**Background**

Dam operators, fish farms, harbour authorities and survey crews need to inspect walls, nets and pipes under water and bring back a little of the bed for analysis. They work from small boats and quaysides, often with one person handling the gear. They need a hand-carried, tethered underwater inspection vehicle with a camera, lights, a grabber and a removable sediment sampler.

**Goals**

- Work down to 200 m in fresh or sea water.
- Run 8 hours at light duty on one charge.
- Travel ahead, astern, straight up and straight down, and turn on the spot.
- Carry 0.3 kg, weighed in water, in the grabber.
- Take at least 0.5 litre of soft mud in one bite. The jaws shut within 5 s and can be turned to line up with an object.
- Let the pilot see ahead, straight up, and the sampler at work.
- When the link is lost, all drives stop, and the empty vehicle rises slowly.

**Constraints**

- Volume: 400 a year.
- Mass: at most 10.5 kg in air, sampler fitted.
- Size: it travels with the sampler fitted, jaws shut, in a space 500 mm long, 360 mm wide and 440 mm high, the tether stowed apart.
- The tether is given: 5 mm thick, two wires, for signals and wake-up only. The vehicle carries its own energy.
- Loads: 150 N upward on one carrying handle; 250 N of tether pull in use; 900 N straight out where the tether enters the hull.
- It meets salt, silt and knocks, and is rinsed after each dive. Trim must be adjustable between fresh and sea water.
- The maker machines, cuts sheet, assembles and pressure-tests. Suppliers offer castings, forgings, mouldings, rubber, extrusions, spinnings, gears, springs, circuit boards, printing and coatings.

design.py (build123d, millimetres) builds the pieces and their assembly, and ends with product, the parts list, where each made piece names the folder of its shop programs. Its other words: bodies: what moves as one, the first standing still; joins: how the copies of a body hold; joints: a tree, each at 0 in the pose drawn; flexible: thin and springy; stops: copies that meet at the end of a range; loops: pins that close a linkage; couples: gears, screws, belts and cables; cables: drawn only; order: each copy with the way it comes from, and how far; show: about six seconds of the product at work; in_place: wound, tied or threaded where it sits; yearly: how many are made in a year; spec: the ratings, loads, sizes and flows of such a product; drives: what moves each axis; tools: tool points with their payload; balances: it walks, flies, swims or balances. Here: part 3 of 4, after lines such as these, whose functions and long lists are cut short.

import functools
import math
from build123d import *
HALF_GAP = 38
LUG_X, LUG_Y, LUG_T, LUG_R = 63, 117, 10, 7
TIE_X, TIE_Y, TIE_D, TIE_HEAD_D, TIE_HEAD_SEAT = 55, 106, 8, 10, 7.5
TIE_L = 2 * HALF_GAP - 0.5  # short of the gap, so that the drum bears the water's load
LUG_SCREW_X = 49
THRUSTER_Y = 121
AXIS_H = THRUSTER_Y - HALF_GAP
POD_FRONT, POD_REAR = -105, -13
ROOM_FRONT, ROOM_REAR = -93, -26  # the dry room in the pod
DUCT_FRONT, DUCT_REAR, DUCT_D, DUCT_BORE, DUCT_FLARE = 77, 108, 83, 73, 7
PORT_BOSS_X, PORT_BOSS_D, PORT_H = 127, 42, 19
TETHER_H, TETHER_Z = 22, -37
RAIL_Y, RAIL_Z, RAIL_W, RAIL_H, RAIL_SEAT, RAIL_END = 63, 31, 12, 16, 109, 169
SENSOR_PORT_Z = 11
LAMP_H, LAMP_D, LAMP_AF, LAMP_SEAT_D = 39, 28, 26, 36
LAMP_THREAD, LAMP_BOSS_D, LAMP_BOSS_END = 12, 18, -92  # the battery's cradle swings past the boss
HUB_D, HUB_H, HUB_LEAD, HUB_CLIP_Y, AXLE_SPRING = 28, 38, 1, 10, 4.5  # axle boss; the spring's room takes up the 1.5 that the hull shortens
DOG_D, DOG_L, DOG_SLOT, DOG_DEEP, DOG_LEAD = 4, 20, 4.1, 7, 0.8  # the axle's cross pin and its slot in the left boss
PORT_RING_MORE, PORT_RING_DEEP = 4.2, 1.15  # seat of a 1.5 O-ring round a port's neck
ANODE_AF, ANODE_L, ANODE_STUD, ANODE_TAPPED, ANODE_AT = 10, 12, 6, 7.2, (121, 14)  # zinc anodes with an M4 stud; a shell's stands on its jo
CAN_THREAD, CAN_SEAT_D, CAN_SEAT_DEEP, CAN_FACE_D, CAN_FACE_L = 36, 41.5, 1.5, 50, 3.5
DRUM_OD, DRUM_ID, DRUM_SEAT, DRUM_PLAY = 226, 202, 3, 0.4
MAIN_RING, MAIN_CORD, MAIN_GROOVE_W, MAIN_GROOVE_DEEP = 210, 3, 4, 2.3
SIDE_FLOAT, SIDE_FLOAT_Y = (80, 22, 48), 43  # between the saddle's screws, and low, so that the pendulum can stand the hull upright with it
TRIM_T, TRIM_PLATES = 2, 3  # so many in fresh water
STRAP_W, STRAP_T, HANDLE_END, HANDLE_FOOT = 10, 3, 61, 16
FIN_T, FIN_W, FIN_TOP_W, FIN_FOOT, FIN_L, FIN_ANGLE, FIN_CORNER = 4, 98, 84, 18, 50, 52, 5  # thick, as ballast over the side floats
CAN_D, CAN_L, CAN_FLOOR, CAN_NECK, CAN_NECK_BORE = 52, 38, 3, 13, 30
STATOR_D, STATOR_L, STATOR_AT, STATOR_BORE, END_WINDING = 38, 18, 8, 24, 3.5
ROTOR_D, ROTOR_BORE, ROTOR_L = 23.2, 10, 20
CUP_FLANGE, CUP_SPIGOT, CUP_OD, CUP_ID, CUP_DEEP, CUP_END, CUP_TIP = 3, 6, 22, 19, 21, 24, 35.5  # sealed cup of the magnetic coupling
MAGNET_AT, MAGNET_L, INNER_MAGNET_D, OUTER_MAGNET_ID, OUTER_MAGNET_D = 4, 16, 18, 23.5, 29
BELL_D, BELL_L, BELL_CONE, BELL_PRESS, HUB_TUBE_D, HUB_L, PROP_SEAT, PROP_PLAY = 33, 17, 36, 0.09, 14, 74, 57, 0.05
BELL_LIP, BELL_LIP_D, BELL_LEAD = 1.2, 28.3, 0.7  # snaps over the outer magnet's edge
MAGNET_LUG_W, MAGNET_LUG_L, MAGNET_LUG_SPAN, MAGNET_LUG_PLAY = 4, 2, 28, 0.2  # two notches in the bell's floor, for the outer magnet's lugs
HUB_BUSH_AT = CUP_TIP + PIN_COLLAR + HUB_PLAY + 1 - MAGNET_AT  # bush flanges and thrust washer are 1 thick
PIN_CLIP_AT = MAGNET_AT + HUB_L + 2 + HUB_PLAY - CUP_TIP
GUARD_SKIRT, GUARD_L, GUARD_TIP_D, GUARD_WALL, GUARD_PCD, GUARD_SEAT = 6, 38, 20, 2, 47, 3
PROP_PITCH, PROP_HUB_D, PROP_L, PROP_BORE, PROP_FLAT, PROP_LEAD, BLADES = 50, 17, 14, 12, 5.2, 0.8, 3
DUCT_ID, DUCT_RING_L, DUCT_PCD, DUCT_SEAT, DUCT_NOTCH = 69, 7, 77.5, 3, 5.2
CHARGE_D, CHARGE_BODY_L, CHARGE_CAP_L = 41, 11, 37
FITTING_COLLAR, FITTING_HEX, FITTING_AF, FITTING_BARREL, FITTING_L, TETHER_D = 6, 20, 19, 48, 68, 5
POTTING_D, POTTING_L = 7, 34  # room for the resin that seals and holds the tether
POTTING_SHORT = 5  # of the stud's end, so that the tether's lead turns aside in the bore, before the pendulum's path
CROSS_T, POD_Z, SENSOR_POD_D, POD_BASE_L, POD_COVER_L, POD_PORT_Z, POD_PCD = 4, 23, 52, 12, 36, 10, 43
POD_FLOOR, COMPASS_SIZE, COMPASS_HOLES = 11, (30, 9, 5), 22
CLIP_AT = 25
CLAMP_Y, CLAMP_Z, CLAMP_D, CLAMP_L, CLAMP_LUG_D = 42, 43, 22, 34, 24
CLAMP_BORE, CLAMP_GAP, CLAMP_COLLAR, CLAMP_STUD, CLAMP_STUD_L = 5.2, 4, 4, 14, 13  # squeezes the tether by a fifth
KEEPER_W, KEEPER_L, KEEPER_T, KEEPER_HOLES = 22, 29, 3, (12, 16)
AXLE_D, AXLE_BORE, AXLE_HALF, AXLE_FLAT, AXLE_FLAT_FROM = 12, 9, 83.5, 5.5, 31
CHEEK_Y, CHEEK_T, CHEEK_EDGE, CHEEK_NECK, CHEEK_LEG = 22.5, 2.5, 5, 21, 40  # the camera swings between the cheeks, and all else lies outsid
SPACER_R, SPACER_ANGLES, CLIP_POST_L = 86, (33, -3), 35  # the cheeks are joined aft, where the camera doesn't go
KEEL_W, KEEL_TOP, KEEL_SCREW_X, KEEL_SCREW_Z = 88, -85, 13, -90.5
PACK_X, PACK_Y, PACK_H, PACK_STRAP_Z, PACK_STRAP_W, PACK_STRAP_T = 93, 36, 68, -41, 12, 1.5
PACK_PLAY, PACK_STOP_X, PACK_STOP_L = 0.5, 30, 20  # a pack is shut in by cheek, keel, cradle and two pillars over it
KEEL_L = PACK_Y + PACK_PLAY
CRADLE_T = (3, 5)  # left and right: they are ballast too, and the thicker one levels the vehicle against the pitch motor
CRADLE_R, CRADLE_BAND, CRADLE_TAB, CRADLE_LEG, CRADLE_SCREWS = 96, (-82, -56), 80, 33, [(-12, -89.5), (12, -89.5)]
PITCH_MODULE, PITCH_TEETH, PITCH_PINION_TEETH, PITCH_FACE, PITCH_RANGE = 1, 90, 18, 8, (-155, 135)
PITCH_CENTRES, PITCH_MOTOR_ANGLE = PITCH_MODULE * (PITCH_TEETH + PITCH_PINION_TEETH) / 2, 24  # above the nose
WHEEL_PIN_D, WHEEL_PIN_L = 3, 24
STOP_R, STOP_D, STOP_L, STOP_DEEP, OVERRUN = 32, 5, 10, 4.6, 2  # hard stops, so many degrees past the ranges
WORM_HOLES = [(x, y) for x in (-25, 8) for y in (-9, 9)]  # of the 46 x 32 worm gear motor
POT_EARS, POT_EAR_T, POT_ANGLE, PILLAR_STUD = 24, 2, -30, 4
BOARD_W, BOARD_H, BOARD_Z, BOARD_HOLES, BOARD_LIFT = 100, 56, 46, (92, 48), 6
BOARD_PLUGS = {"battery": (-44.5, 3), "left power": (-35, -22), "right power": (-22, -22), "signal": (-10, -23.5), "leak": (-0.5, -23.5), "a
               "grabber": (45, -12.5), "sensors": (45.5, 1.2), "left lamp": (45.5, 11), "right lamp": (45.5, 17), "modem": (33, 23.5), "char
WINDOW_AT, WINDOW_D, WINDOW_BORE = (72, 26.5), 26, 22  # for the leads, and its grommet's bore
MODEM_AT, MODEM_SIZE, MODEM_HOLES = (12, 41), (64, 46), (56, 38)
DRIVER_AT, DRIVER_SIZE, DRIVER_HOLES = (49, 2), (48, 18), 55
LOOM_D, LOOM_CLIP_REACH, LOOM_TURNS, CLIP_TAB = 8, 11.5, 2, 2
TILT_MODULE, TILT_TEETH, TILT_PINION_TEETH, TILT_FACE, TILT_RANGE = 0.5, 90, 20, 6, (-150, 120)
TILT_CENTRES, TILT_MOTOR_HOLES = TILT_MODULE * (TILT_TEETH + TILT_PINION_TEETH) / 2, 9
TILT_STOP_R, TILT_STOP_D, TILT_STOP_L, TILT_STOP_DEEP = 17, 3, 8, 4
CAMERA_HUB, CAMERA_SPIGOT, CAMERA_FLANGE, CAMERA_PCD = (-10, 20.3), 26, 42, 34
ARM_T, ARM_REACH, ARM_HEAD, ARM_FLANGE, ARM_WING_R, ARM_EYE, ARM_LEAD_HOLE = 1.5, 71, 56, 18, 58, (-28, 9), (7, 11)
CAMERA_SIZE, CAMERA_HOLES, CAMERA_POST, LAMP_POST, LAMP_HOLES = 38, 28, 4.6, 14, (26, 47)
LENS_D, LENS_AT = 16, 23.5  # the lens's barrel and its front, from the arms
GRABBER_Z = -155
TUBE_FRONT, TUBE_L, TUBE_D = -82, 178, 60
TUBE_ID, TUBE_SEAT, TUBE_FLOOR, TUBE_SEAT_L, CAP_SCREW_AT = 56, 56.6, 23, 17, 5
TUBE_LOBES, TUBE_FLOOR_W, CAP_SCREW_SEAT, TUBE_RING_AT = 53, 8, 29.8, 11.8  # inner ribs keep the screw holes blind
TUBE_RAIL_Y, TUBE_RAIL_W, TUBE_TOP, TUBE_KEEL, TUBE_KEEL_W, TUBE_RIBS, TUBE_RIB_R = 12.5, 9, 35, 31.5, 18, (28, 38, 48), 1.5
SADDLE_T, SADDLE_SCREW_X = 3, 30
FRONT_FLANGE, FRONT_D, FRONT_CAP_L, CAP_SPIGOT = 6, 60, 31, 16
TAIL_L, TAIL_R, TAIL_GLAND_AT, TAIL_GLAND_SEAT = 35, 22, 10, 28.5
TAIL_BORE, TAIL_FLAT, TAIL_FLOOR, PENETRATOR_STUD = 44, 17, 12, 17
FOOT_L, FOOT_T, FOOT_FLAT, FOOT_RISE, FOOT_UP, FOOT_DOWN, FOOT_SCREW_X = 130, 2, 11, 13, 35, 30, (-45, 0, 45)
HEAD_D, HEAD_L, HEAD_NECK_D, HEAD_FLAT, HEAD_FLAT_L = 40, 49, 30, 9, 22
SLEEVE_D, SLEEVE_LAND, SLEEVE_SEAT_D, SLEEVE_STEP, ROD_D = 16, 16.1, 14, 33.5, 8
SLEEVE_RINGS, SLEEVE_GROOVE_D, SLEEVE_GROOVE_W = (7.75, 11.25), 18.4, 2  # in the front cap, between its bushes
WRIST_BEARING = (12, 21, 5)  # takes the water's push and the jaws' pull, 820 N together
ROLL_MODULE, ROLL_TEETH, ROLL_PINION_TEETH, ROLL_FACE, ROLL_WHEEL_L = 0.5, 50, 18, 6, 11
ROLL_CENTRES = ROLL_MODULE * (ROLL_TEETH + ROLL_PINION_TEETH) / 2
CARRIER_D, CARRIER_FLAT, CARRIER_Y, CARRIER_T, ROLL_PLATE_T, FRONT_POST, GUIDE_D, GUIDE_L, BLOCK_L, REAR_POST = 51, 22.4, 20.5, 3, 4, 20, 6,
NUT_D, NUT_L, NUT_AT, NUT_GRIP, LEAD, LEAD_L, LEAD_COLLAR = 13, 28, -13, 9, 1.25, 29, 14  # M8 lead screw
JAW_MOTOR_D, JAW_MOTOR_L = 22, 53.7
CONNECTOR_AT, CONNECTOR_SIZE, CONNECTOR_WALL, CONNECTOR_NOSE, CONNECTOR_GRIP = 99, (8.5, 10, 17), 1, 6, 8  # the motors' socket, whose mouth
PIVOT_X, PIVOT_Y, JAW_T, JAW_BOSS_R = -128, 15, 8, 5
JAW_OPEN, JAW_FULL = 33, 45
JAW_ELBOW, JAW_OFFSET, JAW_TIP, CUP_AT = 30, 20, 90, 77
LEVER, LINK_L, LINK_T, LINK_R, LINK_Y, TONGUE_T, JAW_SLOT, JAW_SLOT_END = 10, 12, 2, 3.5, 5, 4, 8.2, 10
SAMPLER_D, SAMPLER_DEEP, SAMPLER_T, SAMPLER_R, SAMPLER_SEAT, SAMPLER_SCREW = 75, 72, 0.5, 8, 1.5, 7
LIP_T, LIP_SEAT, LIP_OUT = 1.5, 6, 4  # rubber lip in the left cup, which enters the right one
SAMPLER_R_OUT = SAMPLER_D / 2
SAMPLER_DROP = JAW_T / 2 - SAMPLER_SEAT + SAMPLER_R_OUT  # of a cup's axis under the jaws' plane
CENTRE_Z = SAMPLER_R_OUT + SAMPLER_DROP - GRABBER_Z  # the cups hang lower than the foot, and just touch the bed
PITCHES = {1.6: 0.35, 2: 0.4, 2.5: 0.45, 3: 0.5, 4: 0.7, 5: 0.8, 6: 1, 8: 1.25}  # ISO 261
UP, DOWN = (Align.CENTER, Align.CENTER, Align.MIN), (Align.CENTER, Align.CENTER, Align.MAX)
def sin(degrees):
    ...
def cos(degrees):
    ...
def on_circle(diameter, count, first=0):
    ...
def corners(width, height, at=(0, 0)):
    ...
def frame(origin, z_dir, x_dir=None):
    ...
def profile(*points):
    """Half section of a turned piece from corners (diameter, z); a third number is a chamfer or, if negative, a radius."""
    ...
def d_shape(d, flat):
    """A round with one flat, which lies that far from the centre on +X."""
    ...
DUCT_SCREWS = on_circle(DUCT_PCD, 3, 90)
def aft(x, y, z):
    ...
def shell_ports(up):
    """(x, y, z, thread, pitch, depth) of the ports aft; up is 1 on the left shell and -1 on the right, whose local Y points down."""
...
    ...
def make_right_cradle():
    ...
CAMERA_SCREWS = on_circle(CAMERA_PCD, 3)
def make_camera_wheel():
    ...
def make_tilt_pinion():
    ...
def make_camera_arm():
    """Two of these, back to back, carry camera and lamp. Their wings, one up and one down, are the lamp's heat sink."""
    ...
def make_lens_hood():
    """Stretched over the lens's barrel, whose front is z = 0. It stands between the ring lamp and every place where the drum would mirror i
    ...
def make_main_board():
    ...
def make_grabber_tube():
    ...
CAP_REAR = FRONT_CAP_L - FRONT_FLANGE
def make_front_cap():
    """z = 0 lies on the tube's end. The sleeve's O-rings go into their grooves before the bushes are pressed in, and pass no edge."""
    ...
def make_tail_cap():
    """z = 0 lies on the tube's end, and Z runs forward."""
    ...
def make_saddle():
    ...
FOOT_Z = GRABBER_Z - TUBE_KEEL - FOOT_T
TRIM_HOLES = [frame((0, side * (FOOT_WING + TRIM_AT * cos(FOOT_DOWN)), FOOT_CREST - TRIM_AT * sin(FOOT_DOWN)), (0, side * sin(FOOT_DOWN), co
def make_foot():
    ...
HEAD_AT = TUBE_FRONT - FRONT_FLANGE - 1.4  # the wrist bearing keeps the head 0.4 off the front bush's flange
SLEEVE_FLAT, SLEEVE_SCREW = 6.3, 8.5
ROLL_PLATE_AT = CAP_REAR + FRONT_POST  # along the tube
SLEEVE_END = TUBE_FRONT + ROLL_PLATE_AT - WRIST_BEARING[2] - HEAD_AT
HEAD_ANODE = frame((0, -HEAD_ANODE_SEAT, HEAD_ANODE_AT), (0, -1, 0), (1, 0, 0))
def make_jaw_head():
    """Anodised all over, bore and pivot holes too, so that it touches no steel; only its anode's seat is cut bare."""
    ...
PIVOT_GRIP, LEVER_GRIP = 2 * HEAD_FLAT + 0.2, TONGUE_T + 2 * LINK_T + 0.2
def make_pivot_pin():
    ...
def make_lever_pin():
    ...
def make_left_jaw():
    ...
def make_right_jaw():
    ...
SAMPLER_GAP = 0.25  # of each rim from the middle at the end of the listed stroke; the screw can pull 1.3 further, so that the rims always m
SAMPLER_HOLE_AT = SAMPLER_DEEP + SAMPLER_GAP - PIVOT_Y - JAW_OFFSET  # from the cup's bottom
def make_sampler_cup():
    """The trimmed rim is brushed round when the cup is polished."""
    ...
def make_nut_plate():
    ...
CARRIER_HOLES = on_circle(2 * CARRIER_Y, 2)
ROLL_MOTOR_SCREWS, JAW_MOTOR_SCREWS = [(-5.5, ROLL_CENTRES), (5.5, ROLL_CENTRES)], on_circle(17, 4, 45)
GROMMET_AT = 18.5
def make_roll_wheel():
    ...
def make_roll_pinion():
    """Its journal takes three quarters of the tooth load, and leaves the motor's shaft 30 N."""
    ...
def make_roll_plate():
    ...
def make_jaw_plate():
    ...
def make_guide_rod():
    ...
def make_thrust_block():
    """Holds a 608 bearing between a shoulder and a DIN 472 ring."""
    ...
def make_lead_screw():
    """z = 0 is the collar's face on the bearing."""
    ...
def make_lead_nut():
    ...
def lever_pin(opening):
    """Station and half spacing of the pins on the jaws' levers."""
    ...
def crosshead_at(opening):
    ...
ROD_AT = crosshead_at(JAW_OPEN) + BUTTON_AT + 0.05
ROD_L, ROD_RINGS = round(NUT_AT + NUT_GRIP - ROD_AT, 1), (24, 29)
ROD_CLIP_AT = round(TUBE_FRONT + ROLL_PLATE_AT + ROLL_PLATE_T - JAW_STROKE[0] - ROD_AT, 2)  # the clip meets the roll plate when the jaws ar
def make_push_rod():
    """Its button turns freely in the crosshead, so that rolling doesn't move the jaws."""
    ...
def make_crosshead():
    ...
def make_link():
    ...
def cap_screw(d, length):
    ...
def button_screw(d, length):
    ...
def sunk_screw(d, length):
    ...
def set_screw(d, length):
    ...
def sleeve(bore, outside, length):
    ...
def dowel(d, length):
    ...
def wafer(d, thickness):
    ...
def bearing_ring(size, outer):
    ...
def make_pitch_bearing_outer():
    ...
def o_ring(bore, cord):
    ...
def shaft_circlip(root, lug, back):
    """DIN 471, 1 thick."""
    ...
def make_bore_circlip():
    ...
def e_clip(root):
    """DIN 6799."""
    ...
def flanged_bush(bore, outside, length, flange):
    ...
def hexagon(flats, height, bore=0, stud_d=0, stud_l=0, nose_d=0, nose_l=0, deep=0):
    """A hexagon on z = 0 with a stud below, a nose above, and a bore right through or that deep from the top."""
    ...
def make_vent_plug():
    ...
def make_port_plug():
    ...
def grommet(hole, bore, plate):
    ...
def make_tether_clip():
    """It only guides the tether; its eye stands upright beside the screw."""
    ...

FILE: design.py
def make_loom_clip():
    """A P-clip; the loom runs along Y, beside the screw."""
    r = LOOM_D / 2 + 1
    with BuildPart() as clip:
        with Locations((-3.8, 0, 0)):
            Box(LOOM_CLIP_REACH + 3.8, 9, CLIP_TAB, align=(Align.MIN, Align.CENTER, Align.MIN))
        with Locations(frame((LOOM_CLIP_REACH, 0, r), (0, 1, 0))):
            Cylinder(r, 9)
            Cylinder(LOOM_D / 2, 9, mode=Mode.SUBTRACT)
        Cylinder(2.2, 5, mode=Mode.SUBTRACT)
    return clip.part


def make_cup_lip():
    """z = 0 is the cup's rim."""
    inside = SAMPLER_D - 2 * SAMPLER_T - 0.05
    with BuildPart() as lip:
        revolve(profile((inside, -LIP_SEAT), (inside, 1), (inside - 2 * LIP_T + 0.8, LIP_OUT), (inside - 2 * LIP_T, LIP_OUT), (inside - 2 * LIP_T, -LIP_SEAT)), Axis.Z)
    return lip.part


def make_stator():
    with BuildPart() as stator:
        revolve(profile((STATOR_BORE, 0), (STATOR_BORE + 2.5, 0), (STATOR_BORE + 2.5, -END_WINDING, 1), (STATOR_D - 3.5, -END_WINDING, 1), (STATOR_D - 3.5, 0), (STATOR_D - 0.05, 0), (STATOR_D - 0.05, STATOR_L), (STATOR_D - 3.5, STATOR_L),
                        (STATOR_D - 3.5, STATOR_L + END_WINDING, 1), (STATOR_BORE + 2.5, STATOR_L + END_WINDING, 1), (STATOR_BORE + 2.5, STATOR_L), (STATOR_BORE, STATOR_L)), Axis.Z)
        with PolarLocations(STATOR_BORE / 2, 12):
            Box(2, 1.2, STATOR_L, align=UP, mode=Mode.SUBTRACT)
    return stator.part


def make_outer_magnet():
    step, step_d = BELL_LIP + 0.1, BELL_LIP_D - 0.1
    with BuildPart() as ring:
        revolve(profile((OUTER_MAGNET_ID, 0), (step_d, 0), (step_d, step), (OUTER_MAGNET_D, step), (OUTER_MAGNET_D, MAGNET_L, 0.3), (OUTER_MAGNET_ID, MAGNET_L)), Axis.Z)
        with BuildSketch(Plane.XY.offset(MAGNET_L)):
            SlotOverall(MAGNET_LUG_SPAN - MAGNET_LUG_PLAY, MAGNET_LUG_W - MAGNET_LUG_PLAY, rotation=90)
            Circle(OUTER_MAGNET_ID / 2, mode=Mode.SUBTRACT)
        extrude(amount=MAGNET_LUG_L - MAGNET_LUG_PLAY)
    return ring.part


def make_rotor():
    with BuildPart() as rotor:
        add(sleeve(ROTOR_BORE, ROTOR_D, ROTOR_L))
        with PolarLocations(ROTOR_D / 2, 14):
            Box(4, 0.5, ROTOR_L, align=UP, mode=Mode.SUBTRACT)
    return rotor.part


def motor_shaft(d, inside, out, flat_length):
    """Output shaft of a gear motor, with its flat on +X."""
    with BuildPart() as shaft:
        revolve(profile((0, -inside), (d, -inside), (d, out, 0.3), (0, out)), Axis.Z)
        with Locations((d - 0.5, 0, out)):
            Box(d, d, flat_length, align=DOWN, mode=Mode.SUBTRACT)
    return shaft.part


def make_pitch_motor():
    with BuildPart() as motor:
        with BuildSketch():
            with Locations((-8.5, 0)):
                RectangleRounded(46, 32, 3)
        extrude(amount=-25)
        Cylinder(5, 0.8, align=UP)
        with Locations(frame((-31.5, 0, -12.5), (-1, 0, 0), (0, 1, 0))):
            Cylinder(12.2, 31, align=UP)
            Cylinder(4.9, 33.4, align=UP)
            with Locations((-8, 0, 31), (8, 0, 31)):
                Box(0.5, 2.8, 8, align=UP)
        Cylinder(3.05, 50, mode=Mode.SUBTRACT)
        with Locations(*WORM_HOLES):
            Cylinder(1.5, 5, align=DOWN, mode=Mode.SUBTRACT)
    return motor.part


def make_tilt_motor():
    with BuildPart() as motor:
        Box(12, 10, 9, align=DOWN)
        Cylinder(2, 0.8, align=UP)
        with BuildSketch(Plane.XY.offset(-9)):
            Circle(6)
            Rectangle(13, 10, mode=Mode.INTERSECT)
        extrude(amount=-15)
        with Locations((0, 0, -24)):
            Cylinder(3.8, 8, align=DOWN)
        with Locations((0, 0, -26)):
            Box(12, 10, 1, align=DOWN)  # encoder board
        Cylinder(1.53, 9, mode=Mode.SUBTRACT)
        with Locations(*on_circle(TILT_MOTOR_HOLES, 2)):
            Cylinder(0.8, 2.1, align=DOWN, mode=Mode.SUBTRACT)
    return motor.part


def planetary_motor(d, gearbox, length, boss, shaft, screws, screw):
    with BuildPart() as motor:
        revolve(profile((shaft + 0.1, 2), (boss, 2), (boss, 0), (d, 0, 0.3), (d, -gearbox), (d - 0.4, -gearbox), (d - 0.4, -length, 0.8), (0, -length), (0, -8), (shaft + 0.1, -8)), Axis.Z)
        with Locations((-d / 3, 0, -length), (d / 3, 0, -length)):
            Box(0.4, 2, 4, align=DOWN)
        with Locations(*screws):
            Cylinder(screw / 2, 5, align=DOWN, mode=Mode.SUBTRACT)
    return motor.part


def make_motor_socket():
    """z = 0 is its mouth, and X points away from the motor that it is tied to."""
    high, wide, long = CONNECTOR_SIZE
    with BuildPart() as socket:
        Box(high, wide, long, align=DOWN)
        Box(high - 2 * CONNECTOR_WALL, wide - 2 * CONNECTOR_WALL, CONNECTOR_NOSE, align=DOWN, mode=Mode.SUBTRACT)
        with Locations((0, wide / 2, -CONNECTOR_NOSE / 2)):
            Box(3, 3 * CONNECTOR_WALL, 2.2, mode=Mode.SUBTRACT)  # the latch's window
    return socket.part


def make_motor_plug():
    high, wide = (size - 2 * CONNECTOR_WALL - 0.1 for size in CONNECTOR_SIZE[:2])
    with BuildPart() as part:
        Box(high + 1, wide + 1, CONNECTOR_GRIP, align=UP)
        Box(high, wide, CONNECTOR_NOSE - 0.1, align=DOWN)
        with BuildSketch(Plane.YZ), Locations((wide / 2, -CONNECTOR_NOSE / 2)):
            Polygon((0, -1), (0.55, 0.5), (0.55, 1), (0, 1), align=None)  # the latch
        extrude(amount=1.4, both=True)
    return part.part


CONNECTOR_Y = (JAW_MOTOR_D - 0.4 + CONNECTOR_SIZE[0]) / 2


def make_cable_tie():
    """Round the jaw motor and the socket on its +X side."""
    r = (JAW_MOTOR_D - 0.4) / 2
    with BuildSketch() as inside:
        Circle(r)
        with Locations((CONNECTOR_Y, 0)):
            Rectangle(*CONNECTOR_SIZE[:2])
        x, y = CONNECTOR_Y + CONNECTOR_SIZE[0] / 2, CONNECTOR_SIZE[1] / 2
        touch = turned(r, 0, math.degrees(math.atan2(y, x) + math.acos(r / math.hypot(x, y))))
        Polygon((0, 0), (touch[0], -touch[1]), (x, -y), (x, y), touch, align=None)
    with BuildPart() as tie:
        extrude(offset(inside.sketch, 1, mode=Mode.PRIVATE), amount=1.25, both=True)
        with Locations((-r - 2, 0, 0)):
            Box(3.5, 4.5, 4.5)
        extrude(inside.sketch, amount=2, both=True, mode=Mode.SUBTRACT)
    return tie.part


def make_angle_sensor():
    with BuildPart() as case:
        Cylinder(15, 7, align=UP)
        with BuildSketch():
            SlotCenterToCenter(2 * POT_EARS, 8)
            with Locations(*on_circle(2 * POT_EARS, 2)):
                Circle(1.7, mode=Mode.SUBTRACT)
        extrude(amount=POT_EAR_T)
        Cylinder(8.05, 7, align=UP, mode=Mode.SUBTRACT)
    return case.part


def make_angle_sensor_rotor():
    with BuildPart() as rotor:
        Cylinder(8, 6, align=UP)
        extrude(d_shape(AXLE_D - 0.05, AXLE_FLAT - 0.03), amount=6, mode=Mode.SUBTRACT)
    return rotor.part


def make_battery_pack():
    """Nine 18650 cells that stand in two rows, with their protection board."""
    with BuildPart() as pack:
        Box(PACK_X, PACK_Y, PACK_H, align=UP)
        fillet(pack.edges().filter_by(Axis.Z), 6)
    return pack.part


def make_battery_strap():
    """Round a pack and the cheek's leg; y = 0 is the pack's inner face."""
    side = [(CHEEK_LEG / 2, -CHEEK_T), (PACK_X / 2, 0), (PACK_X / 2, PACK_Y)]
    with BuildSketch() as inside:
        Polygon(*side, *[(-x, y) for x, y in side[::-1]], align=None)
        fillet([v for v in inside.vertices() if abs(v.X) > CHEEK_LEG], 6)
    with BuildPart() as strap:
        extrude(offset(inside.sketch, PACK_STRAP_T, mode=Mode.PRIVATE), amount=PACK_STRAP_W / 2, both=True)
        extrude(inside.sketch, amount=PACK_STRAP_W, both=True, mode=Mode.SUBTRACT)
    return strap.part


def make_camera():
    with BuildPart() as camera:
        with BuildSketch(Plane.XY.offset(CAMERA_POST - 1.6)):
            RectangleRounded(CAMERA_SIZE, CAMERA_SIZE, 2)
        extrude(amount=1.6)
        with Locations((0, 0, CAMERA_POST)):
            Box(16, 16, 7, align=UP)
            revolve(profile((0, CAMERA_POST), (12, CAMERA_POST), (12, 17), (LENS_D, 17), (LENS_D, LENS_AT, 0.6), (12, LENS_AT), (11, LENS_AT - 0.7), (0, LENS_AT + 0.3)), Axis.Z)
        with Locations(*corners(CAMERA_HOLES, CAMERA_HOLES)):
            Cylinder(2.2, CAMERA_POST, align=UP)
            Cylinder(1.1, CAMERA_POST, align=UP, mode=Mode.SUBTRACT)
    return camera.part


def make_camera_lamp():
    """LEDs on an aluminium plate, whose four legs stand on the arms, past the camera's board."""
    with BuildPart() as lamp:
        with BuildSketch(Plane.XY.offset(LAMP_POST)):
            RectangleRounded(2 * ARM_FLANGE, ARM_HEAD, 4)
            Circle(8.5, mode=Mode.SUBTRACT)
        extrude(amount=1.6)
        with Locations(*[(x, y, LAMP_POST + 1.6) for x, y in on_circle(26, 8)]):
            Cylinder(2.5, 2.2, align=UP)
        with Locations(*corners(*LAMP_HOLES)):
            Cylinder(4, LAMP_POST, align=UP)
            Cylinder(1.5, 7, align=UP, mode=Mode.SUBTRACT)
    return lamp.part


def make_tether_modem():
    with BuildPart() as modem:
        with BuildSketch():
            RectangleRounded(*MODEM_SIZE, 3)
            with Locations(*corners(*MODEM_HOLES)):
                Circle(1.6, mode=Mode.SUBTRACT)
        extrude(amount=1.6)
        with Locations((0, 0, 1.6)):
            Box(40, 28, 8, align=UP)
        with Locations((-26, 0, 1.6), (26, 0, 1.6)):
            Box(8, 16, 10, align=UP)
    return modem.part


def make_thruster_driver():
    with BuildPart() as driver:
        with BuildSketch():
            RectangleRounded(DRIVER_HOLES + 8, DRIVER_SIZE[1], 3)
            with Locations((-DRIVER_HOLES / 2, 0), (DRIVER_HOLES / 2, 0)):
                Circle(1.7, mode=Mode.SUBTRACT)
        extrude(amount=2)
        Box(*DRIVER_SIZE, 10, align=UP)
        with Locations((16, 0, 10), (-16, 0, 10)):
            Box(6, 14, 6, align=UP)  # MR30 socket for the phases, XT30 for the supply
    return driver.part


def slab(length, width, height):
    with BuildPart() as part:
        with BuildSketch():
            RectangleRounded(length, width, 2)
        extrude(amount=height)
    return part.part


def make_compass():
    with BuildPart() as compass:
        add(slab(*COMPASS_SIZE))
        with Locations(*on_circle(COMPASS_HOLES, 2)):
            Cylinder(1.7, COMPASS_SIZE[2], align=UP, mode=Mode.SUBTRACT)
    return compass.part


# ---------------------------------------------------------------- places

SIDES = (-1, 1)  # left, right


def point(x, y, z):
    return [x, y, CENTRE_Z + z]


def facing_aft(x, y, z):
    return frame(point(x, y, z), (1, 0, 0), (0, 1, 0))


def facing_ahead(x, y, z):
    return frame(point(x, y, z), (-1, 0, 0), (0, -1, 0))


def across(way, x, y, z):
    """Z points to the left (way -1) or to the right, X aft."""
    return frame(point(x, y, z), (0, way, 0), (1, 0, 0))


def upright(way, x, y, z):
    return frame(point(x, y, z), (0, 0, way), (1, 0, 0))


def along(z, x=0, y=0):
    return Pos(x, y, z)


FLIP = Rot(180, 0, 0)
SHELLS = [across(s, 0, s * HALF_GAP, 0) for s in SIDES]
CANS = [facing_aft(POD_REAR, s * THRUSTER_Y, 0) * Rot(0, 0, 90 * s) for s in SIDES]
DUCTS = [shell_place * aft(DUCT_REAR, 0, AXIS_H) for shell_place in SHELLS]
LAMPS = [facing_ahead(POD_FRONT + 1, s * (HALF_GAP + LAMP_H), 0) for s in SIDES]
BELL_AT, PIN_AT = CAN_L + MAGNET_AT, CAN_L + CUP_TIP
CHARGE = facing_aft(PORT_BOSS_X, -HALF_GAP - PORT_H, 0)
TETHER = facing_aft(DUCT_REAR, -HALF_GAP - TETHER_H, TETHER_Z)
VENT = facing_aft(DUCT_REAR, HALF_GAP + TETHER_H, TETHER_Z)
SENSOR_PORTS = [facing_aft(PORT_BOSS_X, HALF_GAP + PORT_H, s * SENSOR_PORT_Z) for s in SIDES]
SOCKETS = [CHARGE * along(CHARGE_BODY_L + 16), *SENSOR_PORTS]
SENSOR_POD = facing_ahead(RAIL_END, 0, POD_Z)

POD_PORTS = [facing_aft(RAIL_END, 0, POD_Z + s * POD_PORT_Z) for s in SIDES]
CLAMP = facing_aft(RAIL_END, CLAMP_Y, CLAMP_Z)
KEEPER = CLAMP * frame((0, CLAMP_FLAT, KEEPER_AT), (0, 1, 0), (1, 0, 0))
CLIP = upright(1, RAIL_SEAT + CLIP_AT, -RAIL_Y, RAIL_Z + RAIL_H / 2) * Rot(0, 0, -90)
PITCH_MOTOR_FACE = across(1, PINION_AT[0], -CHEEK_OUT, PINION_AT[1]) * Rot(0, 0, PITCH_MOTOR_ANGLE)
PITCH_SHAFT = PITCH_MOTOR_FACE * Rot(0, 0, 180 / PITCH_PINION_TEETH)
TILT_MOTOR_FACE = across(-1, -TILT_CENTRES, CHEEK_OUT, 0)
TILT_SHAFT = TILT_MOTOR_FACE * Rot(0, 0, 180 / TILT_PINION_TEETH)
BOARD_Y = CHEEK_OUT + BOARD_LIFT
CRADLES = [across(-s, 0, s * (CHEEK_OUT + KEEL_L + t), 0) * Rot(0, 0, 90 - 90 * s) for s, t in zip(SIDES, CRADLE_T)]
PILLARS = [(-1, MODEM_SCREWS, 1.6), (1, BOARD_SCREWS, 1.6), (1, POT_SCREWS, POT_EAR_T)]  # side, places, and the thickness of what they carry
LOOM_CLIPS = [*[frame(point(0, s * (HALF_GAP + HUB_H), HUB_CLIP_Y), (0, -s, 0), (0, 0, 1)) for s in SIDES],
              *[frame(point(SPACERS[0][0], s * (CHEEK_OUT + CLIP_POST_L), SPACERS[0][1]), (0, s, 0), (-SPACERS[0][0], 0, -SPACERS[0][1])) for s in SIDES]]
TUBE = facing_aft(TUBE_FRONT, 0, GRABBER_Z)
TAIL = facing_ahead(TUBE_FRONT + TUBE_L, 0, GRABBER_Z)
TAIL_GLAND = upright(1, TUBE_FRONT + TUBE_L + TAIL_GLAND_AT, 0, GRABBER_Z + TAIL_GLAND_SEAT)
HEAD = facing_aft(HEAD_AT, 0, GRABBER_Z)
BLOCK_AT = ROLL_PLATE_AT + ROLL_PLATE_T + GUIDE_L
JAW_PLATE_AT = BLOCK_AT + BLOCK_L + REAR_POST
ROLL_MOTOR = TUBE * along(ROLL_PLATE_AT + ROLL_PLATE_T, 0, ROLL_CENTRES) * FLIP
ROLL_SHAFT = ROLL_MOTOR * Rot(0, 0, 180 / ROLL_PINION_TEETH)
JAW_MOTOR = TUBE * along(JAW_PLATE_AT + CARRIER_T) * FLIP
CONNECTOR = facing_aft(CONNECTOR_AT, CONNECTOR_Y, GRABBER_Z)
LEAD_SCREW = TUBE * along(BLOCK_AT + 9) * Rot(0, 0, 90)
JAWS = [upright(1, PIVOT_X, s * PIVOT_Y, GRABBER_Z) * Rot(0, 0, -s * JAW_OPEN) for s in SIDES]
PIVOTS = [upright(-1, PIVOT_X, s * PIVOT_Y, GRABBER_Z + HEAD_FLAT) for s in SIDES]
CUPS = [jaw * frame((-CUP_AT, s * (SAMPLER_DEEP + SAMPLER_GAP - PIVOT_Y), -SAMPLER_DROP), (0, -s, 0), (s, 0, 0)) for jaw, s in zip(JAWS, SIDES)]
CROSS_X, (LEVER_X, LEVER_Y) = crosshead_at(JAW_OPEN), lever_pin(JAW_OPEN)
LEVER_PINS = [upright(-1, LEVER_X, s * LEVER_Y, GRABBER_Z + LEVER_GRIP / 2) * Rot(0, 0, 180) for s in SIDES]
LINK_TURN = math.degrees(math.asin((LINK_Y - LEVER_Y) / LINK_L))
SEAT = -PORT_RING_DEEP / 2  # of a port's O-ring

if __name__ == "__main__":
    can, cup, shaft, pin, hub, guard, ring = make_motor_can(), make_coupling_cup(), make_motor_shaft(), make_propeller_pin(), make_coupling_hub(), make_cone_guard(), make_duct_ring()
    tie, handle, bumper, barrel, bezel, rail = make_tie(), make_handle(), make_bumper(), make_lamp_barrel(), make_lamp_bezel(), make_rail()
    keel, pivot, lever, arm, guide, link, sampler, nut_plate = make_keel(), make_pivot_pin(), make_lever_pin(), make_camera_arm(), make_guide_rod(), make_link(), make_sampler_cup(), make_nut_plate()
    stator, rotor, port_plug, pack, strap, driver = make_stator(), make_rotor(), make_port_plug(), make_battery_pack(), make_battery_strap(), make_thruster_driver()
    pitch_bearing, loom_clip, window_grommet = make_pitch_bearing_outer(), make_loom_clip(), grommet(WINDOW_D, WINDOW_BORE, CHEEK_T)
    penetrator, anode, outer_magnet, trim_plate, side_float = hexagon(16, 6, 4.2, 10, PENETRATOR_STUD, 11, 8), hexagon(ANODE_AF, ANODE_L, 0, 4, ANODE_STUD), make_outer_magnet(), make_trim_plate(), make_side_float()
    assembly = Compound(children=[
        SHELLS[0] * make_left_shell(),  # Left shell-1
        SHELLS[1] * make_right_shell(),  # Right shell-1
        across(1, 0, 0, 0) * make_window_drum(),  # Window drum-1
        *[p * along(DRUM_SEAT + MAIN_GROOVE_DEEP / 2) * o_ring(MAIN_RING, MAIN_CORD) for p in SHELLS],  # Main O ring
        *[across(1, x, TIE_L / 2 - HALF_GAP, z) * tie for x, z in corners(2 * TIE_X, 2 * TIE_Y)],  # Tie
        *[p * along(TIE_HEAD_SEAT, x, y) * button_screw(5, 16) for p in SHELLS for x, y in corners(2 * TIE_X, 2 * TIE_Y)],  # Tie screw
        *[upright(1, 0, s * (HALF_GAP + LUG_T / 2), LUG_Y) * handle for s in SIDES],  # Handle
        upright(1, LUG_X, 0, LUG_Y + STRAP_T) * make_fin(),  # Fin-1
        *[upright(1, -LUG_SCREW_X, y, LUG_Y + STRAP_T) * button_screw(4, 10) for _, y in FIN_SCREWS],  # Handle screw
        *[upright(1, LUG_X, 0, LUG_Y + STRAP_T + FIN_T + k * TRIM_T) * trim_plate for k in range(TRIM_PLATES)],  # Trim plate
        *[upright(1, LUG_SCREW_X, y, LUG_Y + STRAP_T + FIN_T + TRIM_PLATES * TRIM_T) * button_screw(4, 20) for _, y in FIN_SCREWS],  # Fin screw
        *[p * anode for p in (SHELLS[0] * anode_seat(1), SHELLS[1] * anode_seat(-1), HEAD * HEAD_ANODE)],  # Anode
        *[p * bumper for p in SHELLS],  # Bumper
        *[p * barrel for p in LAMPS],  # Lamp barrel
        *[p * along(LAMP_BODY) * bezel for p in LAMPS],  # Lamp bezel
        *[p * along(LAMP_L) * wafer(*LAMP_GLASS) for p in LAMPS],  # Lamp glass
        *[p * along(6) * wafer(13, 3) for p in LAMPS],  # Lamp LED
        *[p * along(-11) * sleeve(2.4, 3.95, 17) for p in LAMPS],  # Lamp potting
        *[p * along(LAMP_L + SEAT) * o_ring(LAMP_GROOVE[0], 1.5) for p in LAMPS],  # Glass O ring
        *[p * along(SEAT) * o_ring(LAMP_THREAD, 1.5) for p in LAMPS],  # Lamp O ring
        *[p * can for p in CANS],  # Motor can
        *[p * along(-CAN_SEAT_DEEP / 2) * o_ring(CAN_THREAD, 2) for p in CANS],  # Can O ring
        *[p * along(STATOR_AT) * stator for p in CANS],  # Thruster stator
        *[p * along(STATOR_AT - 1) * rotor for p in CANS],  # Thruster rotor
        *[p * shaft for p in CANS],  # Motor shaft
        *[p * along(CAN_FLOOR - 5) * bearing_ring("686", True) for p in CANS],  # Front bearing outer
        *[p * along(CAN_FLOOR - 5) * bearing_ring("686", False) for p in CANS],  # Front bearing inner
        *[p * along(CAN_L - CUP_SPIGOT) * bearing_ring("608", True) for p in CANS],  # Rear bearing outer
        *[p * along(CAN_L - CUP_SPIGOT) * bearing_ring("608", False) for p in CANS],  # Rear bearing inner
        *[p * along(BELL_AT) * sleeve(8.05, INNER_MAGNET_D, MAGNET_L) for p in CANS],  # Inner magnet
        *[p * along(CAN_L) * cup for p in CANS],  # Coupling cup
        *[p * along(CAN_L - CUP_SPIGOT / 2) * o_ring(35.5, 1.5) for p in CANS],  # Cup O ring
        *[p * along(PIN_AT) * pin for p in CANS],  # Propeller pin
        *[p * along(BELL_AT) * hub for p in CANS],  # Coupling hub
        *[p * along(BELL_AT) * outer_magnet for p in CANS],  # Outer magnet
        *[p * end * flanged_bush(5, 7, 5, 11) for p in CANS for end in (along(BELL_AT + HUB_BUSH_AT) * FLIP, along(BELL_AT + HUB_L))],  # Hub bush
        CANS[0] * along(BELL_AT + PROP_SEAT + PROP_L / 2) * make_left_propeller(),  # Left propeller-1
        CANS[1] * along(BELL_AT + PROP_SEAT + PROP_L / 2) * make_right_propeller(),  # Right propeller-1
        *[p * along(BELL_AT + PROP_SEAT + PROP_L + 0.05) * Rot(0, 0, 90) * shaft_circlip(11.5, 3.3, 1.8) for p in CANS],  # Hub circlip
        *[p * along(PIN_AT + PIN_CLIP_AT - 1) * sleeve(5.3, 10, 1) for p in CANS],  # Thrust washer
        *[p * along(PIN_AT + PIN_CLIP_AT + 0.05) * e_clip(4) for p in CANS],  # Propeller clip
        *[p * along(CAN_L + CUP_FLANGE) * guard for p in CANS],  # Cone guard
        *[p * along(CAN_L + CUP_FLANGE + GUARD_SEAT, x, y) * cap_screw(2.5, 12) for p in CANS for x, y in on_circle(GUARD_PCD, 4)],  # Guard screw
        *[p * ring for p in DUCTS],  # Duct ring
        *[p * along(DUCT_SEAT, x, y) * cap_screw(2.5, 8) for p in DUCTS for x, y in DUCT_SCREWS],  # Duct screw
        CHARGE * make_charge_port(),  # Charge port-1
        CHARGE * along(CHARGE_BODY_L) * make_charge_cap(),  # Charge cap-1
        CHARGE * along(SEAT) * o_ring(20, 1.5),  # Charge port O ring-1
        CHARGE * along(CHARGE_BODY_L + 3) * o_ring(31.5, 1.5),  # Charge cap O ring-1
        SOCKETS[0] * hexagon(17, 5, 6, 12, 10, 11, 8),  # Charge socket-1
        *[p * hexagon(17, 5, 6, 12, 10, 12, 8) for p in SENSOR_PORTS],  # Socket
        *[p * along(5) * port_plug for p in SENSOR_PORTS],  # Port plug
        TETHER * make_tether_fitting(),  # Tether fitting-1
        TETHER * along(POTTING_SHORT - 12) * sleeve(TETHER_D, POTTING_D - 0.1, POTTING_L + 12 - POTTING_SHORT),  # Tether potting-1
        *[p * along(SEAT) * o_ring(12, 1.5) for p in (*SOCKETS, TETHER)],  # Port O ring
        VENT * make_vent_plug(),  # Vent plug-1
        *[p * penetrator for p in (POD_PORTS[0], TAIL_GLAND)],  # Penetrator
        TAIL_GLAND * along(TAIL_FLAT - TAIL_GLAND_SEAT - 5) * Rot(0, 0, 30) * hexagon(16, 5, 10),  # Penetrator nut-1
        POD_PORTS[1] * hexagon(16, 6, 3, 10, 9, deep=3),  # Depth sensor-1
        *[p * along(SEAT) * o_ring(10, 1.5) for p in (VENT, *POD_PORTS, TAIL_GLAND)],  # Gland O ring
        *[facing_aft(RAIL_SEAT, s * RAIL_Y, RAIL_Z) * rail for s in SIDES],  # Rail
        facing_aft(RAIL_END, 0, POD_Z) * make_cross_plate(),  # Cross plate-1
        *[facing_aft(RAIL_END + CROSS_T, s * RAIL_Y, RAIL_Z) * cap_screw(5, 70) for s in SIDES],  # Rail screw
        SENSOR_POD * make_pod_base(),  # Pod base-1
        SENSOR_POD * along(POD_BASE_L) * make_pod_cover(),  # Pod cover-1
        SENSOR_POD * along(POD_BASE_L + 3) * o_ring(41.5, 1.5),  # Pod O ring-1
        SENSOR_POD * along(POD_FLOOR) * make_compass(),  # Compass-1
        *[SENSOR_POD * along(POD_FLOOR + COMPASS_SIZE[2], x, y) * cap_screw(3, 10) for x, y in on_circle(COMPASS_HOLES, 2)],  # Compass screw
        *[facing_aft(RAIL_END + CROSS_T, y, POD_Z + z) * button_screw(4, 10) for y, z in on_circle(POD_PCD, 2)],  # Pod screw
        CLAMP * make_tether_clamp(),  # Tether clamp-1
        CLAMP * along(CROSS_T) * hexagon(21, 7, CLAMP_STUD),  # Clamp nut-1
        KEEPER * make_clamp_keeper(),  # Clamp keeper-1
        *[KEEPER * along(KEEPER_T, x, y) * button_screw(3, 12) for x, y in corners(*KEEPER_HOLES)],  # Clamp screw
        CLIP * make_tether_clip(),  # Tether clip-1
        CLIP * along(2) * button_screw(4, 6),  # Clip screw-1
        across(1, 0, 0, 0) * make_axle(),  # Axle-1
        across(-1, 0, -AXLE_HALF, 0) * sleeve(AXLE_BORE, AXLE_D - 0.5, AXLE_SPRING),  # Axle spring-1
        *[across(1, 0, at - 0.5, 0) * shaft_circlip(11.5, 3.3, 1.8) for at in AXLE_CLIPS],  # Axle circlip
        facing_aft(0.5 - AXLE_D / 2, DOG_Y, 0) * dowel(DOG_D, DOG_L),  # Dog pin-1
        facing_aft(-WHEEL_PIN_L / 2, WHEEL_PIN_Y, 0) * dowel(WHEEL_PIN_D, WHEEL_PIN_L),  # Wheel pin-1
        across(-1, 0, PITCH_WHEEL_Y, 0) * make_pitch_wheel(),  # Pitch wheel-1
        across(-1, 0, -CHEEK_Y, 0) * make_left_cheek(),  # Left cheek-1
        across(-1, 0, CHEEK_OUT, 0) * make_right_cheek(),  # Right cheek-1
        *[across(s, 0, s * BEARING_AT, 0) * pitch_bearing for s in SIDES],  # Pitch bearing outer
        *[across(s, 0, s * BEARING_AT, 0) * bearing_ring("6801", False) for s in SIDES],  # Pitch bearing inner
        *[across(s, WINDOW_AT[0], s * CHEEK_Y, WINDOW_AT[1]) * window_grommet for s in SIDES],  # Window grommet
        *[across(1, x, -CHEEK_Y, z) * hexagon(7, 2 * CHEEK_Y, 4) for x, z in SPACERS],  # Cheek spacer
        *[across(s, SPACERS[1][0], s * CHEEK_OUT, SPACERS[1][1]) * button_screw(4, 10) for s in SIDES],  # Spacer screw
        *[across(s, SPACERS[0][0], s * CHEEK_OUT, SPACERS[0][1]) * hexagon(7, CLIP_POST_L, 4, 4, 8, deep=8) for s in SIDES],  # Clip post
        *[p * loom_clip for p in LOOM_CLIPS],  # Loom clip
        *[p * along(CLIP_TAB) * button_screw(4, 6) for p in LOOM_CLIPS],  # Loom screw
        *[across(s, 0, s * CHEEK_OUT, 0) * Rot(0, 0, 90 + 90 * s) * keel for s in SIDES],  # Keel
        *[across(-s, x, s * CHEEK_Y, z) * button_screw(4, 10) for s in SIDES for x, z in KEEL_SCREWS],  # Keel screw
        CRADLES[0] * make_left_cradle(),  # Left cradle-1
        CRADLES[1] * make_right_cradle(),  # Right cradle-1
        *[p * along(0, x, y) * FLIP * sunk_screw(3, 10) for p in CRADLES for x, y in CRADLE_SCREWS],  # Cradle screw
        *[across(s, x, s * CHEEK_OUT, z) * hexagon(5.5, PACK_STOP_L, 3, 3, PILLAR_STUD, deep=6) for s in SIDES for x, z in PACK_STOPS],  # Pack stop
        *[upright(1, 0, s * (CHEEK_OUT + PACK_Y / 2), KEEL_TOP) * pack for s in SIDES],  # Battery pack
        *[upright(1, 0, s * CHEEK_OUT, PACK_STRAP_Z) * Rot(0, 0, 90 - 90 * s) * strap for s in SIDES],  # Battery strap
        PITCH_MOTOR_FACE * Rot(0, 0, -90) * make_pitch_motor(),  # Pitch motor-1
        PITCH_SHAFT * motor_shaft(6, 25, 14, 11),  # Pitch motor shaft-1
        PITCH_SHAFT * along(13 - PITCH_FACE) * make_pitch_pinion(),  # Pitch pinion-1
        *[across(1, x, -CHEEK_Y, z) * button_screw(3, 6) for x, z in WORM_SCREWS],  # Pitch motor screw
        across(1, 0, -CHEEK_OUT, -STOP_R) * dowel(STOP_D, STOP_L),  # Stop pin-1
        across(1, 0, BOARD_Y, 0) * Rot(0, 0, -POT_ANGLE) * make_angle_sensor(),  # Angle sensor-1
        across(1, 0, BOARD_Y + 0.8, 0) * make_angle_sensor_rotor(),  # Angle sensor rotor-1
        *[across(s, x, s * CHEEK_OUT, z) * hexagon(5.5, BOARD_LIFT, 3, 3, PILLAR_STUD, deep=4.5) for s, places, _ in PILLARS for x, z in places],  # Board standoff
        across(-1, MODEM_AT[0], -BOARD_Y, MODEM_AT[1]) * make_tether_modem(),  # Tether modem-1
        across(1, 0, BOARD_Y, BOARD_Z) * Rot(0, 0, 180) * make_main_board(),  # Main board-1
        *[across(s, x, s * (BOARD_Y + t), z) * cap_screw(3, 5) for s, places, t in PILLARS for x, z in places],  # Board screw
        *[across(s, DRIVER_AT[0], s * CHEEK_OUT, DRIVER_AT[1]) * driver for s in SIDES],  # Thruster driver
        *[across(s, x, s * (CHEEK_OUT + 2), z) * cap_screw(3, 5) for s in SIDES for x, z in DRIVER_SCREWS],  # Driver screw
        upright(1, -10, -CHEEK_OUT - PACK_Y / 2, KEEL_TOP + PACK_H) * slab(26, 34, 6),  # Drying sachet-1
        across(-1, 0, CHEEK_Y, KEEL_SCREW_Z) * slab(14, 10, 2),  # Leak probe-1
        across(1, 0, 0, 0) * make_camera_wheel(),  # Camera wheel-1
        *[across(-s, 0, y, 0) * bearing_ring("6801", True) for s, y in zip(SIDES, CAMERA_HUB)],  # Camera bearing outer
        *[across(-s, 0, y, 0) * bearing_ring("6801", False) for s, y in zip(SIDES, CAMERA_HUB)],  # Camera bearing inner
        *[across(s, 0, 0, 0) * arm for s in SIDES],  # Camera arm
        *[across(-1, x, -ARM_T, z) * cap_screw(2.5, 10) for x, z in CAMERA_SCREWS],  # Arm screw
        facing_ahead(-ARM_REACH, 0, 0) * make_camera(),  # Camera-1
        *[facing_ahead(-ARM_REACH - CAMERA_POST, y, z) * cap_screw(2, 8) for y, z in corners(CAMERA_HOLES, CAMERA_HOLES)],  # Camera screw
        *[facing_aft(ARM_T - ARM_REACH, y, z) * hexagon(4, 1.6, 2) for y, z in corners(CAMERA_HOLES, CAMERA_HOLES)],  # Camera nut
        facing_ahead(-ARM_REACH, 0, 0) * make_camera_lamp(),  # Camera lamp-1
        *[facing_aft(ARM_T - ARM_REACH, y, z) * button_screw(3, 6) for y, z in corners(*LAMP_HOLES)],  # Lamp screw
        facing_ahead(-ARM_REACH - LENS_AT, 0, 0) * make_lens_hood(),  # Lens hood-1
        TILT_MOTOR_FACE * Rot(0, 0, 90) * make_tilt_motor(),  # Tilt motor-1
        TILT_SHAFT * motor_shaft(3, 4.5, 10, 9),  # Tilt motor shaft-1
        TILT_SHAFT * along(10.5 - TILT_FACE) * make_tilt_pinion(),  # Tilt pinion-1
        *[across(-1, x, CHEEK_Y, z) * cap_screw(1.6, 4) for x, z in TILT_SCREWS],  # Tilt motor screw
        across(-1, 0, CHEEK_OUT, TILT_STOP_R) * dowel(TILT_STOP_D, TILT_STOP_L),  # Tilt stop pin-1
        TUBE * make_grabber_tube(),  # Grabber tube-1
        TUBE * make_front_cap(),  # Front cap-1
        TAIL * make_tail_cap(),  # Tail cap-1
        *[p * along(TUBE_RING_AT) * o_ring(53, 2) for p in (TUBE, TAIL)],  # Tube O ring
        *[upright(way, x, 0, GRABBER_Z + way * CAP_SCREW_SEAT) * button_screw(3, 8) for x in (TUBE_FRONT + CAP_SCREW_AT, TUBE_FRONT + TUBE_L - CAP_SCREW_AT) for way in (1, -1)],  # Cap screw
        upright(1, 0, 0, -LUG_Y) * make_saddle(),  # Saddle-1
        upright(1, 0, 0, 0) * make_float(),  # Float-1
        *[upright(-1, 0, s * SIDE_FLOAT_Y, -LUG_Y - SADDLE_T) * side_float for s in SIDES],  # Side float
        *[upright(1, x, y, -LUG_Y) * sunk_screw(4, 8) for x, y in corners(2 * SADDLE_SCREW_X, 2 * TUBE_RAIL_Y)],  # Tube screw
        *[upright(-1, x, y, -LUG_Y - SADDLE_T) * button_screw(4, 10) for x, y in corners(2 * LUG_SCREW_X, 2 * HALF_GAP + LUG_T)],  # Saddle screw
        upright(1, 0, 0, FOOT_Z) * make_foot(),  # Foot-1
        *[upright(1, 0, 0, FOOT_Z) * p * cap_screw(4, 8) for p in TRIM_HOLES],  # Trim screw
        *[upright(1, 0, 0, FOOT_Z) * p * along(-FOOT_T - 3.2) * hexagon(7, 3.2, 4) for p in TRIM_HOLES],  # Trim nut
        *[upright(-1, x, 0, FOOT_Z) * sunk_screw(3, 6) for x in FOOT_SCREW_X],  # Foot screw
        *[TUBE * end * flanged_bush(SLEEVE_D, 18, 12, 24) for end in (along(-FRONT_FLANGE) * FLIP, along(CAP_REAR))],  # Sleeve bush
        HEAD * make_jaw_head(),  # Jaw head-1
        *[TUBE * along(at) * o_ring(15.5, 1.5) for at in SLEEVE_RINGS],  # Sleeve O ring
        HEAD * along(SLEEVE_STEP) * make_roll_wheel(),  # Roll wheel-1
        HEAD * frame((0, SLEEVE_FLAT + 5, SLEEVE_STEP + SLEEVE_SCREW), (0, 1, 0)) * set_screw(3, 5),  # Wheel set screw-1
        HEAD * along(SLEEVE_STEP + ROLL_WHEEL_L + 0.05) * shaft_circlip(13.4, 3.5, 2.1),  # Sleeve circlip-1
        HEAD * along(SLEEVE_END) * sleeve(WRIST_BEARING[0], WRIST_BEARING[1] - 0.2, WRIST_BEARING[2] - 1.6),  # Wrist bearing inner-1
        TUBE * along(ROLL_PLATE_AT - 1.6) * sleeve(WRIST_BEARING[0] + 0.2, WRIST_BEARING[1], 1.6),  # Wrist bearing outer-1
        *[TUBE * along(CAP_REAR, x, y) * hexagon(5.5, FRONT_POST, 3, 3, 8, deep=6) for x, y in CARRIER_HOLES],  # Front standoff
        TUBE * along(ROLL_PLATE_AT) * make_roll_plate(),  # Roll plate-1
        ROLL_MOTOR * planetary_motor(16, 24, 52, 6, 3, [(x, 0) for x, _ in ROLL_MOTOR_SCREWS], 2),  # Roll motor-1
        ROLL_SHAFT * motor_shaft(3, 8, 12, 8),  # Roll motor shaft-1
        ROLL_SHAFT * along(ROLL_MOTOR.position.X - HEAD_AT - SLEEVE_STEP) * FLIP * make_roll_pinion(),  # Roll pinion-1
        *[TUBE * along(ROLL_PLATE_AT, x, y) * FLIP * cap_screw(2, 8) for x, y in ROLL_MOTOR_SCREWS],  # Roll motor screw
        *[TUBE * along(ROLL_PLATE_AT + ROLL_PLATE_T, x, y) * guide for x, y in CARRIER_HOLES],  # Guide rod
        TUBE * along(BLOCK_AT) * make_thrust_block(),  # Thrust block-1
        TUBE * along(BLOCK_AT + 2) * bearing_ring("608", True),  # Thrust bearing outer-1
        TUBE * along(BLOCK_AT + 2) * bearing_ring("608", False),  # Thrust bearing inner-1
        TUBE * along(BLOCK_AT + 9.05) * make_bore_circlip(),  # Bore circlip-1
        LEAD_SCREW * make_lead_screw(),  # Lead screw-1
        LEAD_SCREW * along(-11) * hexagon(13, 4, 8),  # Lock nut-1
        LEAD_SCREW * frame((5.5, 0, LEAD_COLLAR - 4), (1, 0, 0)) * set_screw(3, 4),  # Lead set screw-1
        *[TUBE * along(BLOCK_AT + BLOCK_L, x, y) * hexagon(5.5, REAR_POST, 3) for x, y in CARRIER_HOLES],  # Rear standoff
        TUBE * along(JAW_PLATE_AT) * make_jaw_plate(),  # Jaw plate-1
        TUBE * along(JAW_PLATE_AT, 0, GROMMET_AT) * grommet(8, 4, CARRIER_T),  # Grommet-1
        *[TUBE * along(JAW_PLATE_AT + CARRIER_T, x, y) * cap_screw(3, 8) for x, y in CARRIER_HOLES],  # Jaw plate screw
        JAW_MOTOR * planetary_motor(JAW_MOTOR_D, 21.7, JAW_MOTOR_L, 12, 4, JAW_MOTOR_SCREWS, 2.5),  # Jaw motor-1
        JAW_MOTOR * Rot(0, 0, -90) * motor_shaft(4, 8, 12, 8),  # Jaw motor shaft-1
        *[TUBE * along(JAW_PLATE_AT, x, y) * FLIP * cap_screw(2.5, 6) for x, y in JAW_MOTOR_SCREWS],  # Jaw motor screw

        CONNECTOR * make_motor_socket(),  # Motor socket-1
        CONNECTOR * make_motor_plug(),  # Motor plug-1
        CONNECTOR * along(-12, -CONNECTOR_Y) * make_cable_tie(),  # Cable tie-1
        facing_aft(NUT_AT, 0, GRABBER_Z) * make_lead_nut(),  # Lead nut-1
        facing_aft(ROD_AT, 0, GRABBER_Z) * make_push_rod(),  # Push rod-1
        *[facing_aft(ROD_AT + at, 0, GRABBER_Z) * o_ring(5.5, 1.5) for at in ROD_RINGS],  # Rod O ring
        facing_aft(ROD_AT + ROD_CLIP_AT, 0, GRABBER_Z) * Rot(0, 0, 90) * e_clip(6),  # Rod clip-1
        upright(1, CROSS_X, 0, GRABBER_Z) * make_crosshead(),  # Crosshead-1
        *[upright(1, (CROSS_X + LEVER_X) / 2, s * (LINK_Y + LEVER_Y) / 2, GRABBER_Z + level * (TONGUE_T + LINK_T + 0.1) / 2) * Rot(0, 0, s * LINK_TURN) * link for s in SIDES for level in SIDES],  # Link
        *[upright(1, CROSS_X, s * LINK_Y, GRABBER_Z - JAW_T / 2) * dowel(3, JAW_T) for s in SIDES],  # Link pin
        *[p * lever for p in LEVER_PINS],  # Lever pin
        *[p * along(LEVER_GRIP + 0.05) * e_clip(2.3) for p in LEVER_PINS],  # Lever clip
        *[p * pivot for p in PIVOTS],  # Pivot pin
        *[p * along(PIVOT_GRIP + 0.05) * e_clip(3.2) for p in PIVOTS],  # Pivot clip
        JAWS[0] * make_left_jaw(),  # Left jaw-1
        JAWS[1] * make_right_jaw(),  # Right jaw-1
        *[p * sampler for p in CUPS],  # Sampler cup
        CUPS[0] * along(SAMPLER_DEEP) * make_cup_lip(),  # Cup lip-1
        *[p * along(SAMPLER_HOLE_AT, 0, SAMPLER_R_OUT - SAMPLER_T) * nut_plate for p in CUPS],  # Nut plate
        *[p * along(JAW_T / 2, k * SAMPLER_SCREW - CUP_AT, s * JAW_OFFSET) * button_screw(3, 12) for p, s in zip(JAWS, SIDES) for k in SIDES],  # Sampler screw
    ])


# ---------------------------------------------------------------- product


def made(folder, material, finish, *threads):
    return {"folder": folder, "material": material, "finish": finish, **({"threads": list(threads)} if threads else {})}


def bought(name, material, finish, grams, *threads):
    return {"bought": name, "material": material, "finish": finish, "grams": grams, **({"threads": list(threads)} if threads else {})}


def thread(male, d, start, end, at=(0, 0), pitch=None):
    return {"male": male, "d": d, "pitch": pitch or PITCHES[d], "from": [*at, start], "to": [*at, end]}


def stainless(name):
    return {"bought": name, "material": "stainless steel 316", "finish": "stainless steel"}


def seal(size):
    return {"bought": f"ORING {size}", "material": "rubber NBR", "finish": "black rubber"}


def copies(name, first, last=None):
    """Copies 1 to first, or first to last."""
    return [f"{name}-{k}" for k in (range(first, last + 1) if last else range(1, first + 1))]


def one(*names, k=1):
    return [f"{name}-{k}" for name in names]


def put(what, way=None, travel=0):
    return {"put": [what] if isinstance(what, str) else what, **({"from": list(way), "travel": travel} if way else {})}


def shell_threads(up):
    ports = [{"male": False, "d": d, "pitch": pitch, "from": [x - PORT_RING_DEEP, y, z], "to": [x - 16, y, z]} for x, y, z, d, pitch, _ in shell_ports(up)]
    return [*ports, {"male": False, "d": CAN_THREAD, "pitch": 1.5, "from": [POD_REAR - CAN_SEAT_DEEP, 0, AXIS_H], "to": [ROOM_REAR, 0, AXIS_H]},
            {"male": False, "d": LAMP_THREAD, "pitch": 1.5, "from": [POD_FRONT + 1 + PORT_RING_DEEP, 0, LAMP_H], "to": [LAMP_BOSS_END, 0, LAMP_H]}]


def cable(d, finish, *runs):
    """Runs are (body, stops); a stop is (x, y, z) from the hull's centre, and a heading if the neighbours don't give it."""
    stops = [(body, Vector(point(*stop[:3])), stop[3:]) for body, *rest in runs for stop in rest]
    legs = [b[1] - a[1] for a, b in zip(stops, stops[1:])]
    ways = [legs[0], *[a.normalized() * b.length + b.normalized() * a.length for a, b in zip(legs, legs[1:])], legs[-1]]
    return {"d": d, "finish": finish, "through": [[body, list(place), [round(v, 3) for v in (Vector(given[0]) if given else way).normalized()]] for (body, place, given), way in zip(stops, ways)]}


def twin(d, *runs):
    """A red and a black wire side by side."""
    return [cable(d, finish, *[(body, *[(x + k * 0.4 * d, y, z + k * 0.4 * d, *way) for x, y, z, *way in stops]) for body, *stops in runs]) for k, finish in ((-1, LEAD_SKIN), (1, RED_SKIN))]


def plug(name, height=8, shift=0):
    """A lead's end in its socket on the main board."""
    u, v = BOARD_PLUGS[name]
    return -u, BOARD_Y + 1.6 + height, BOARD_Z + v + shift, LEFT


def round_axle(r, angle, y):
    return r * cos(angle), y, r * sin(angle)


def spiral(first, last, count):
    """Stops from one (radius, angle, y) to another."""
    return [round_axle(*[a + (b - a) * k / count for a, b in zip(first, last)]) for k in range(count + 1)]


def loom(s, lane, before, after):
    """A lead's runs through the loom: round the axle's boss to its clip, and from there in a flat spiral to the clip on the pendulum."""
    out, side = LOOM_LANES[lane]
    inner, outer = HUB_CLIP_Y + LOOM_CLIP_REACH + out, SPACER_R - LOOM_CLIP_REACH + out
    first, last = s * (HALF_GAP + HUB_H - LOOM_D / 2 - 1 + side), s * (CHEEK_OUT + CLIP_POST_L + LOOM_D / 2 + 1 + side)
    boss = spiral((inner, -90, first + 9.5 * s), (inner, 45, first + 2 * s), 3)[0 if before[-1][0] < 0 else 2:]
    coil = spiral((inner, 135, first), (outer, 360 * LOOM_TURNS + SPACER_ANGLES[0], first - s), 12)
    return ("hull", *before, *boss, round_axle(inner, 90, first), *coil[:6]), ("pendulum", *coil[6:-1], *spiral((outer, SPACER_ANGLES[0], last), (outer - 1, SPACER_ANGLES[0] + 9, last - s), 1), *after)


def crossing(column, row):
    """From left to right through both grommets, where the camera doesn't go."""
    x, z = WINDOW_AT[0] + 4.6 * column, WINDOW_AT[1] + 4.6 * row
    return [(x, s * (CHEEK_OUT + 2), z, RIGHT) for s in SIDES]


def from_aft(s, z):
    """From the hollow under the duct to the axle's boss, bonded to the shell's wall."""
    return [(93, s * 74.5, z), (80, s * 76.3, z - 1, AHEAD), (55, s * 78, z - 4), (33, s * 79, z - 3)]
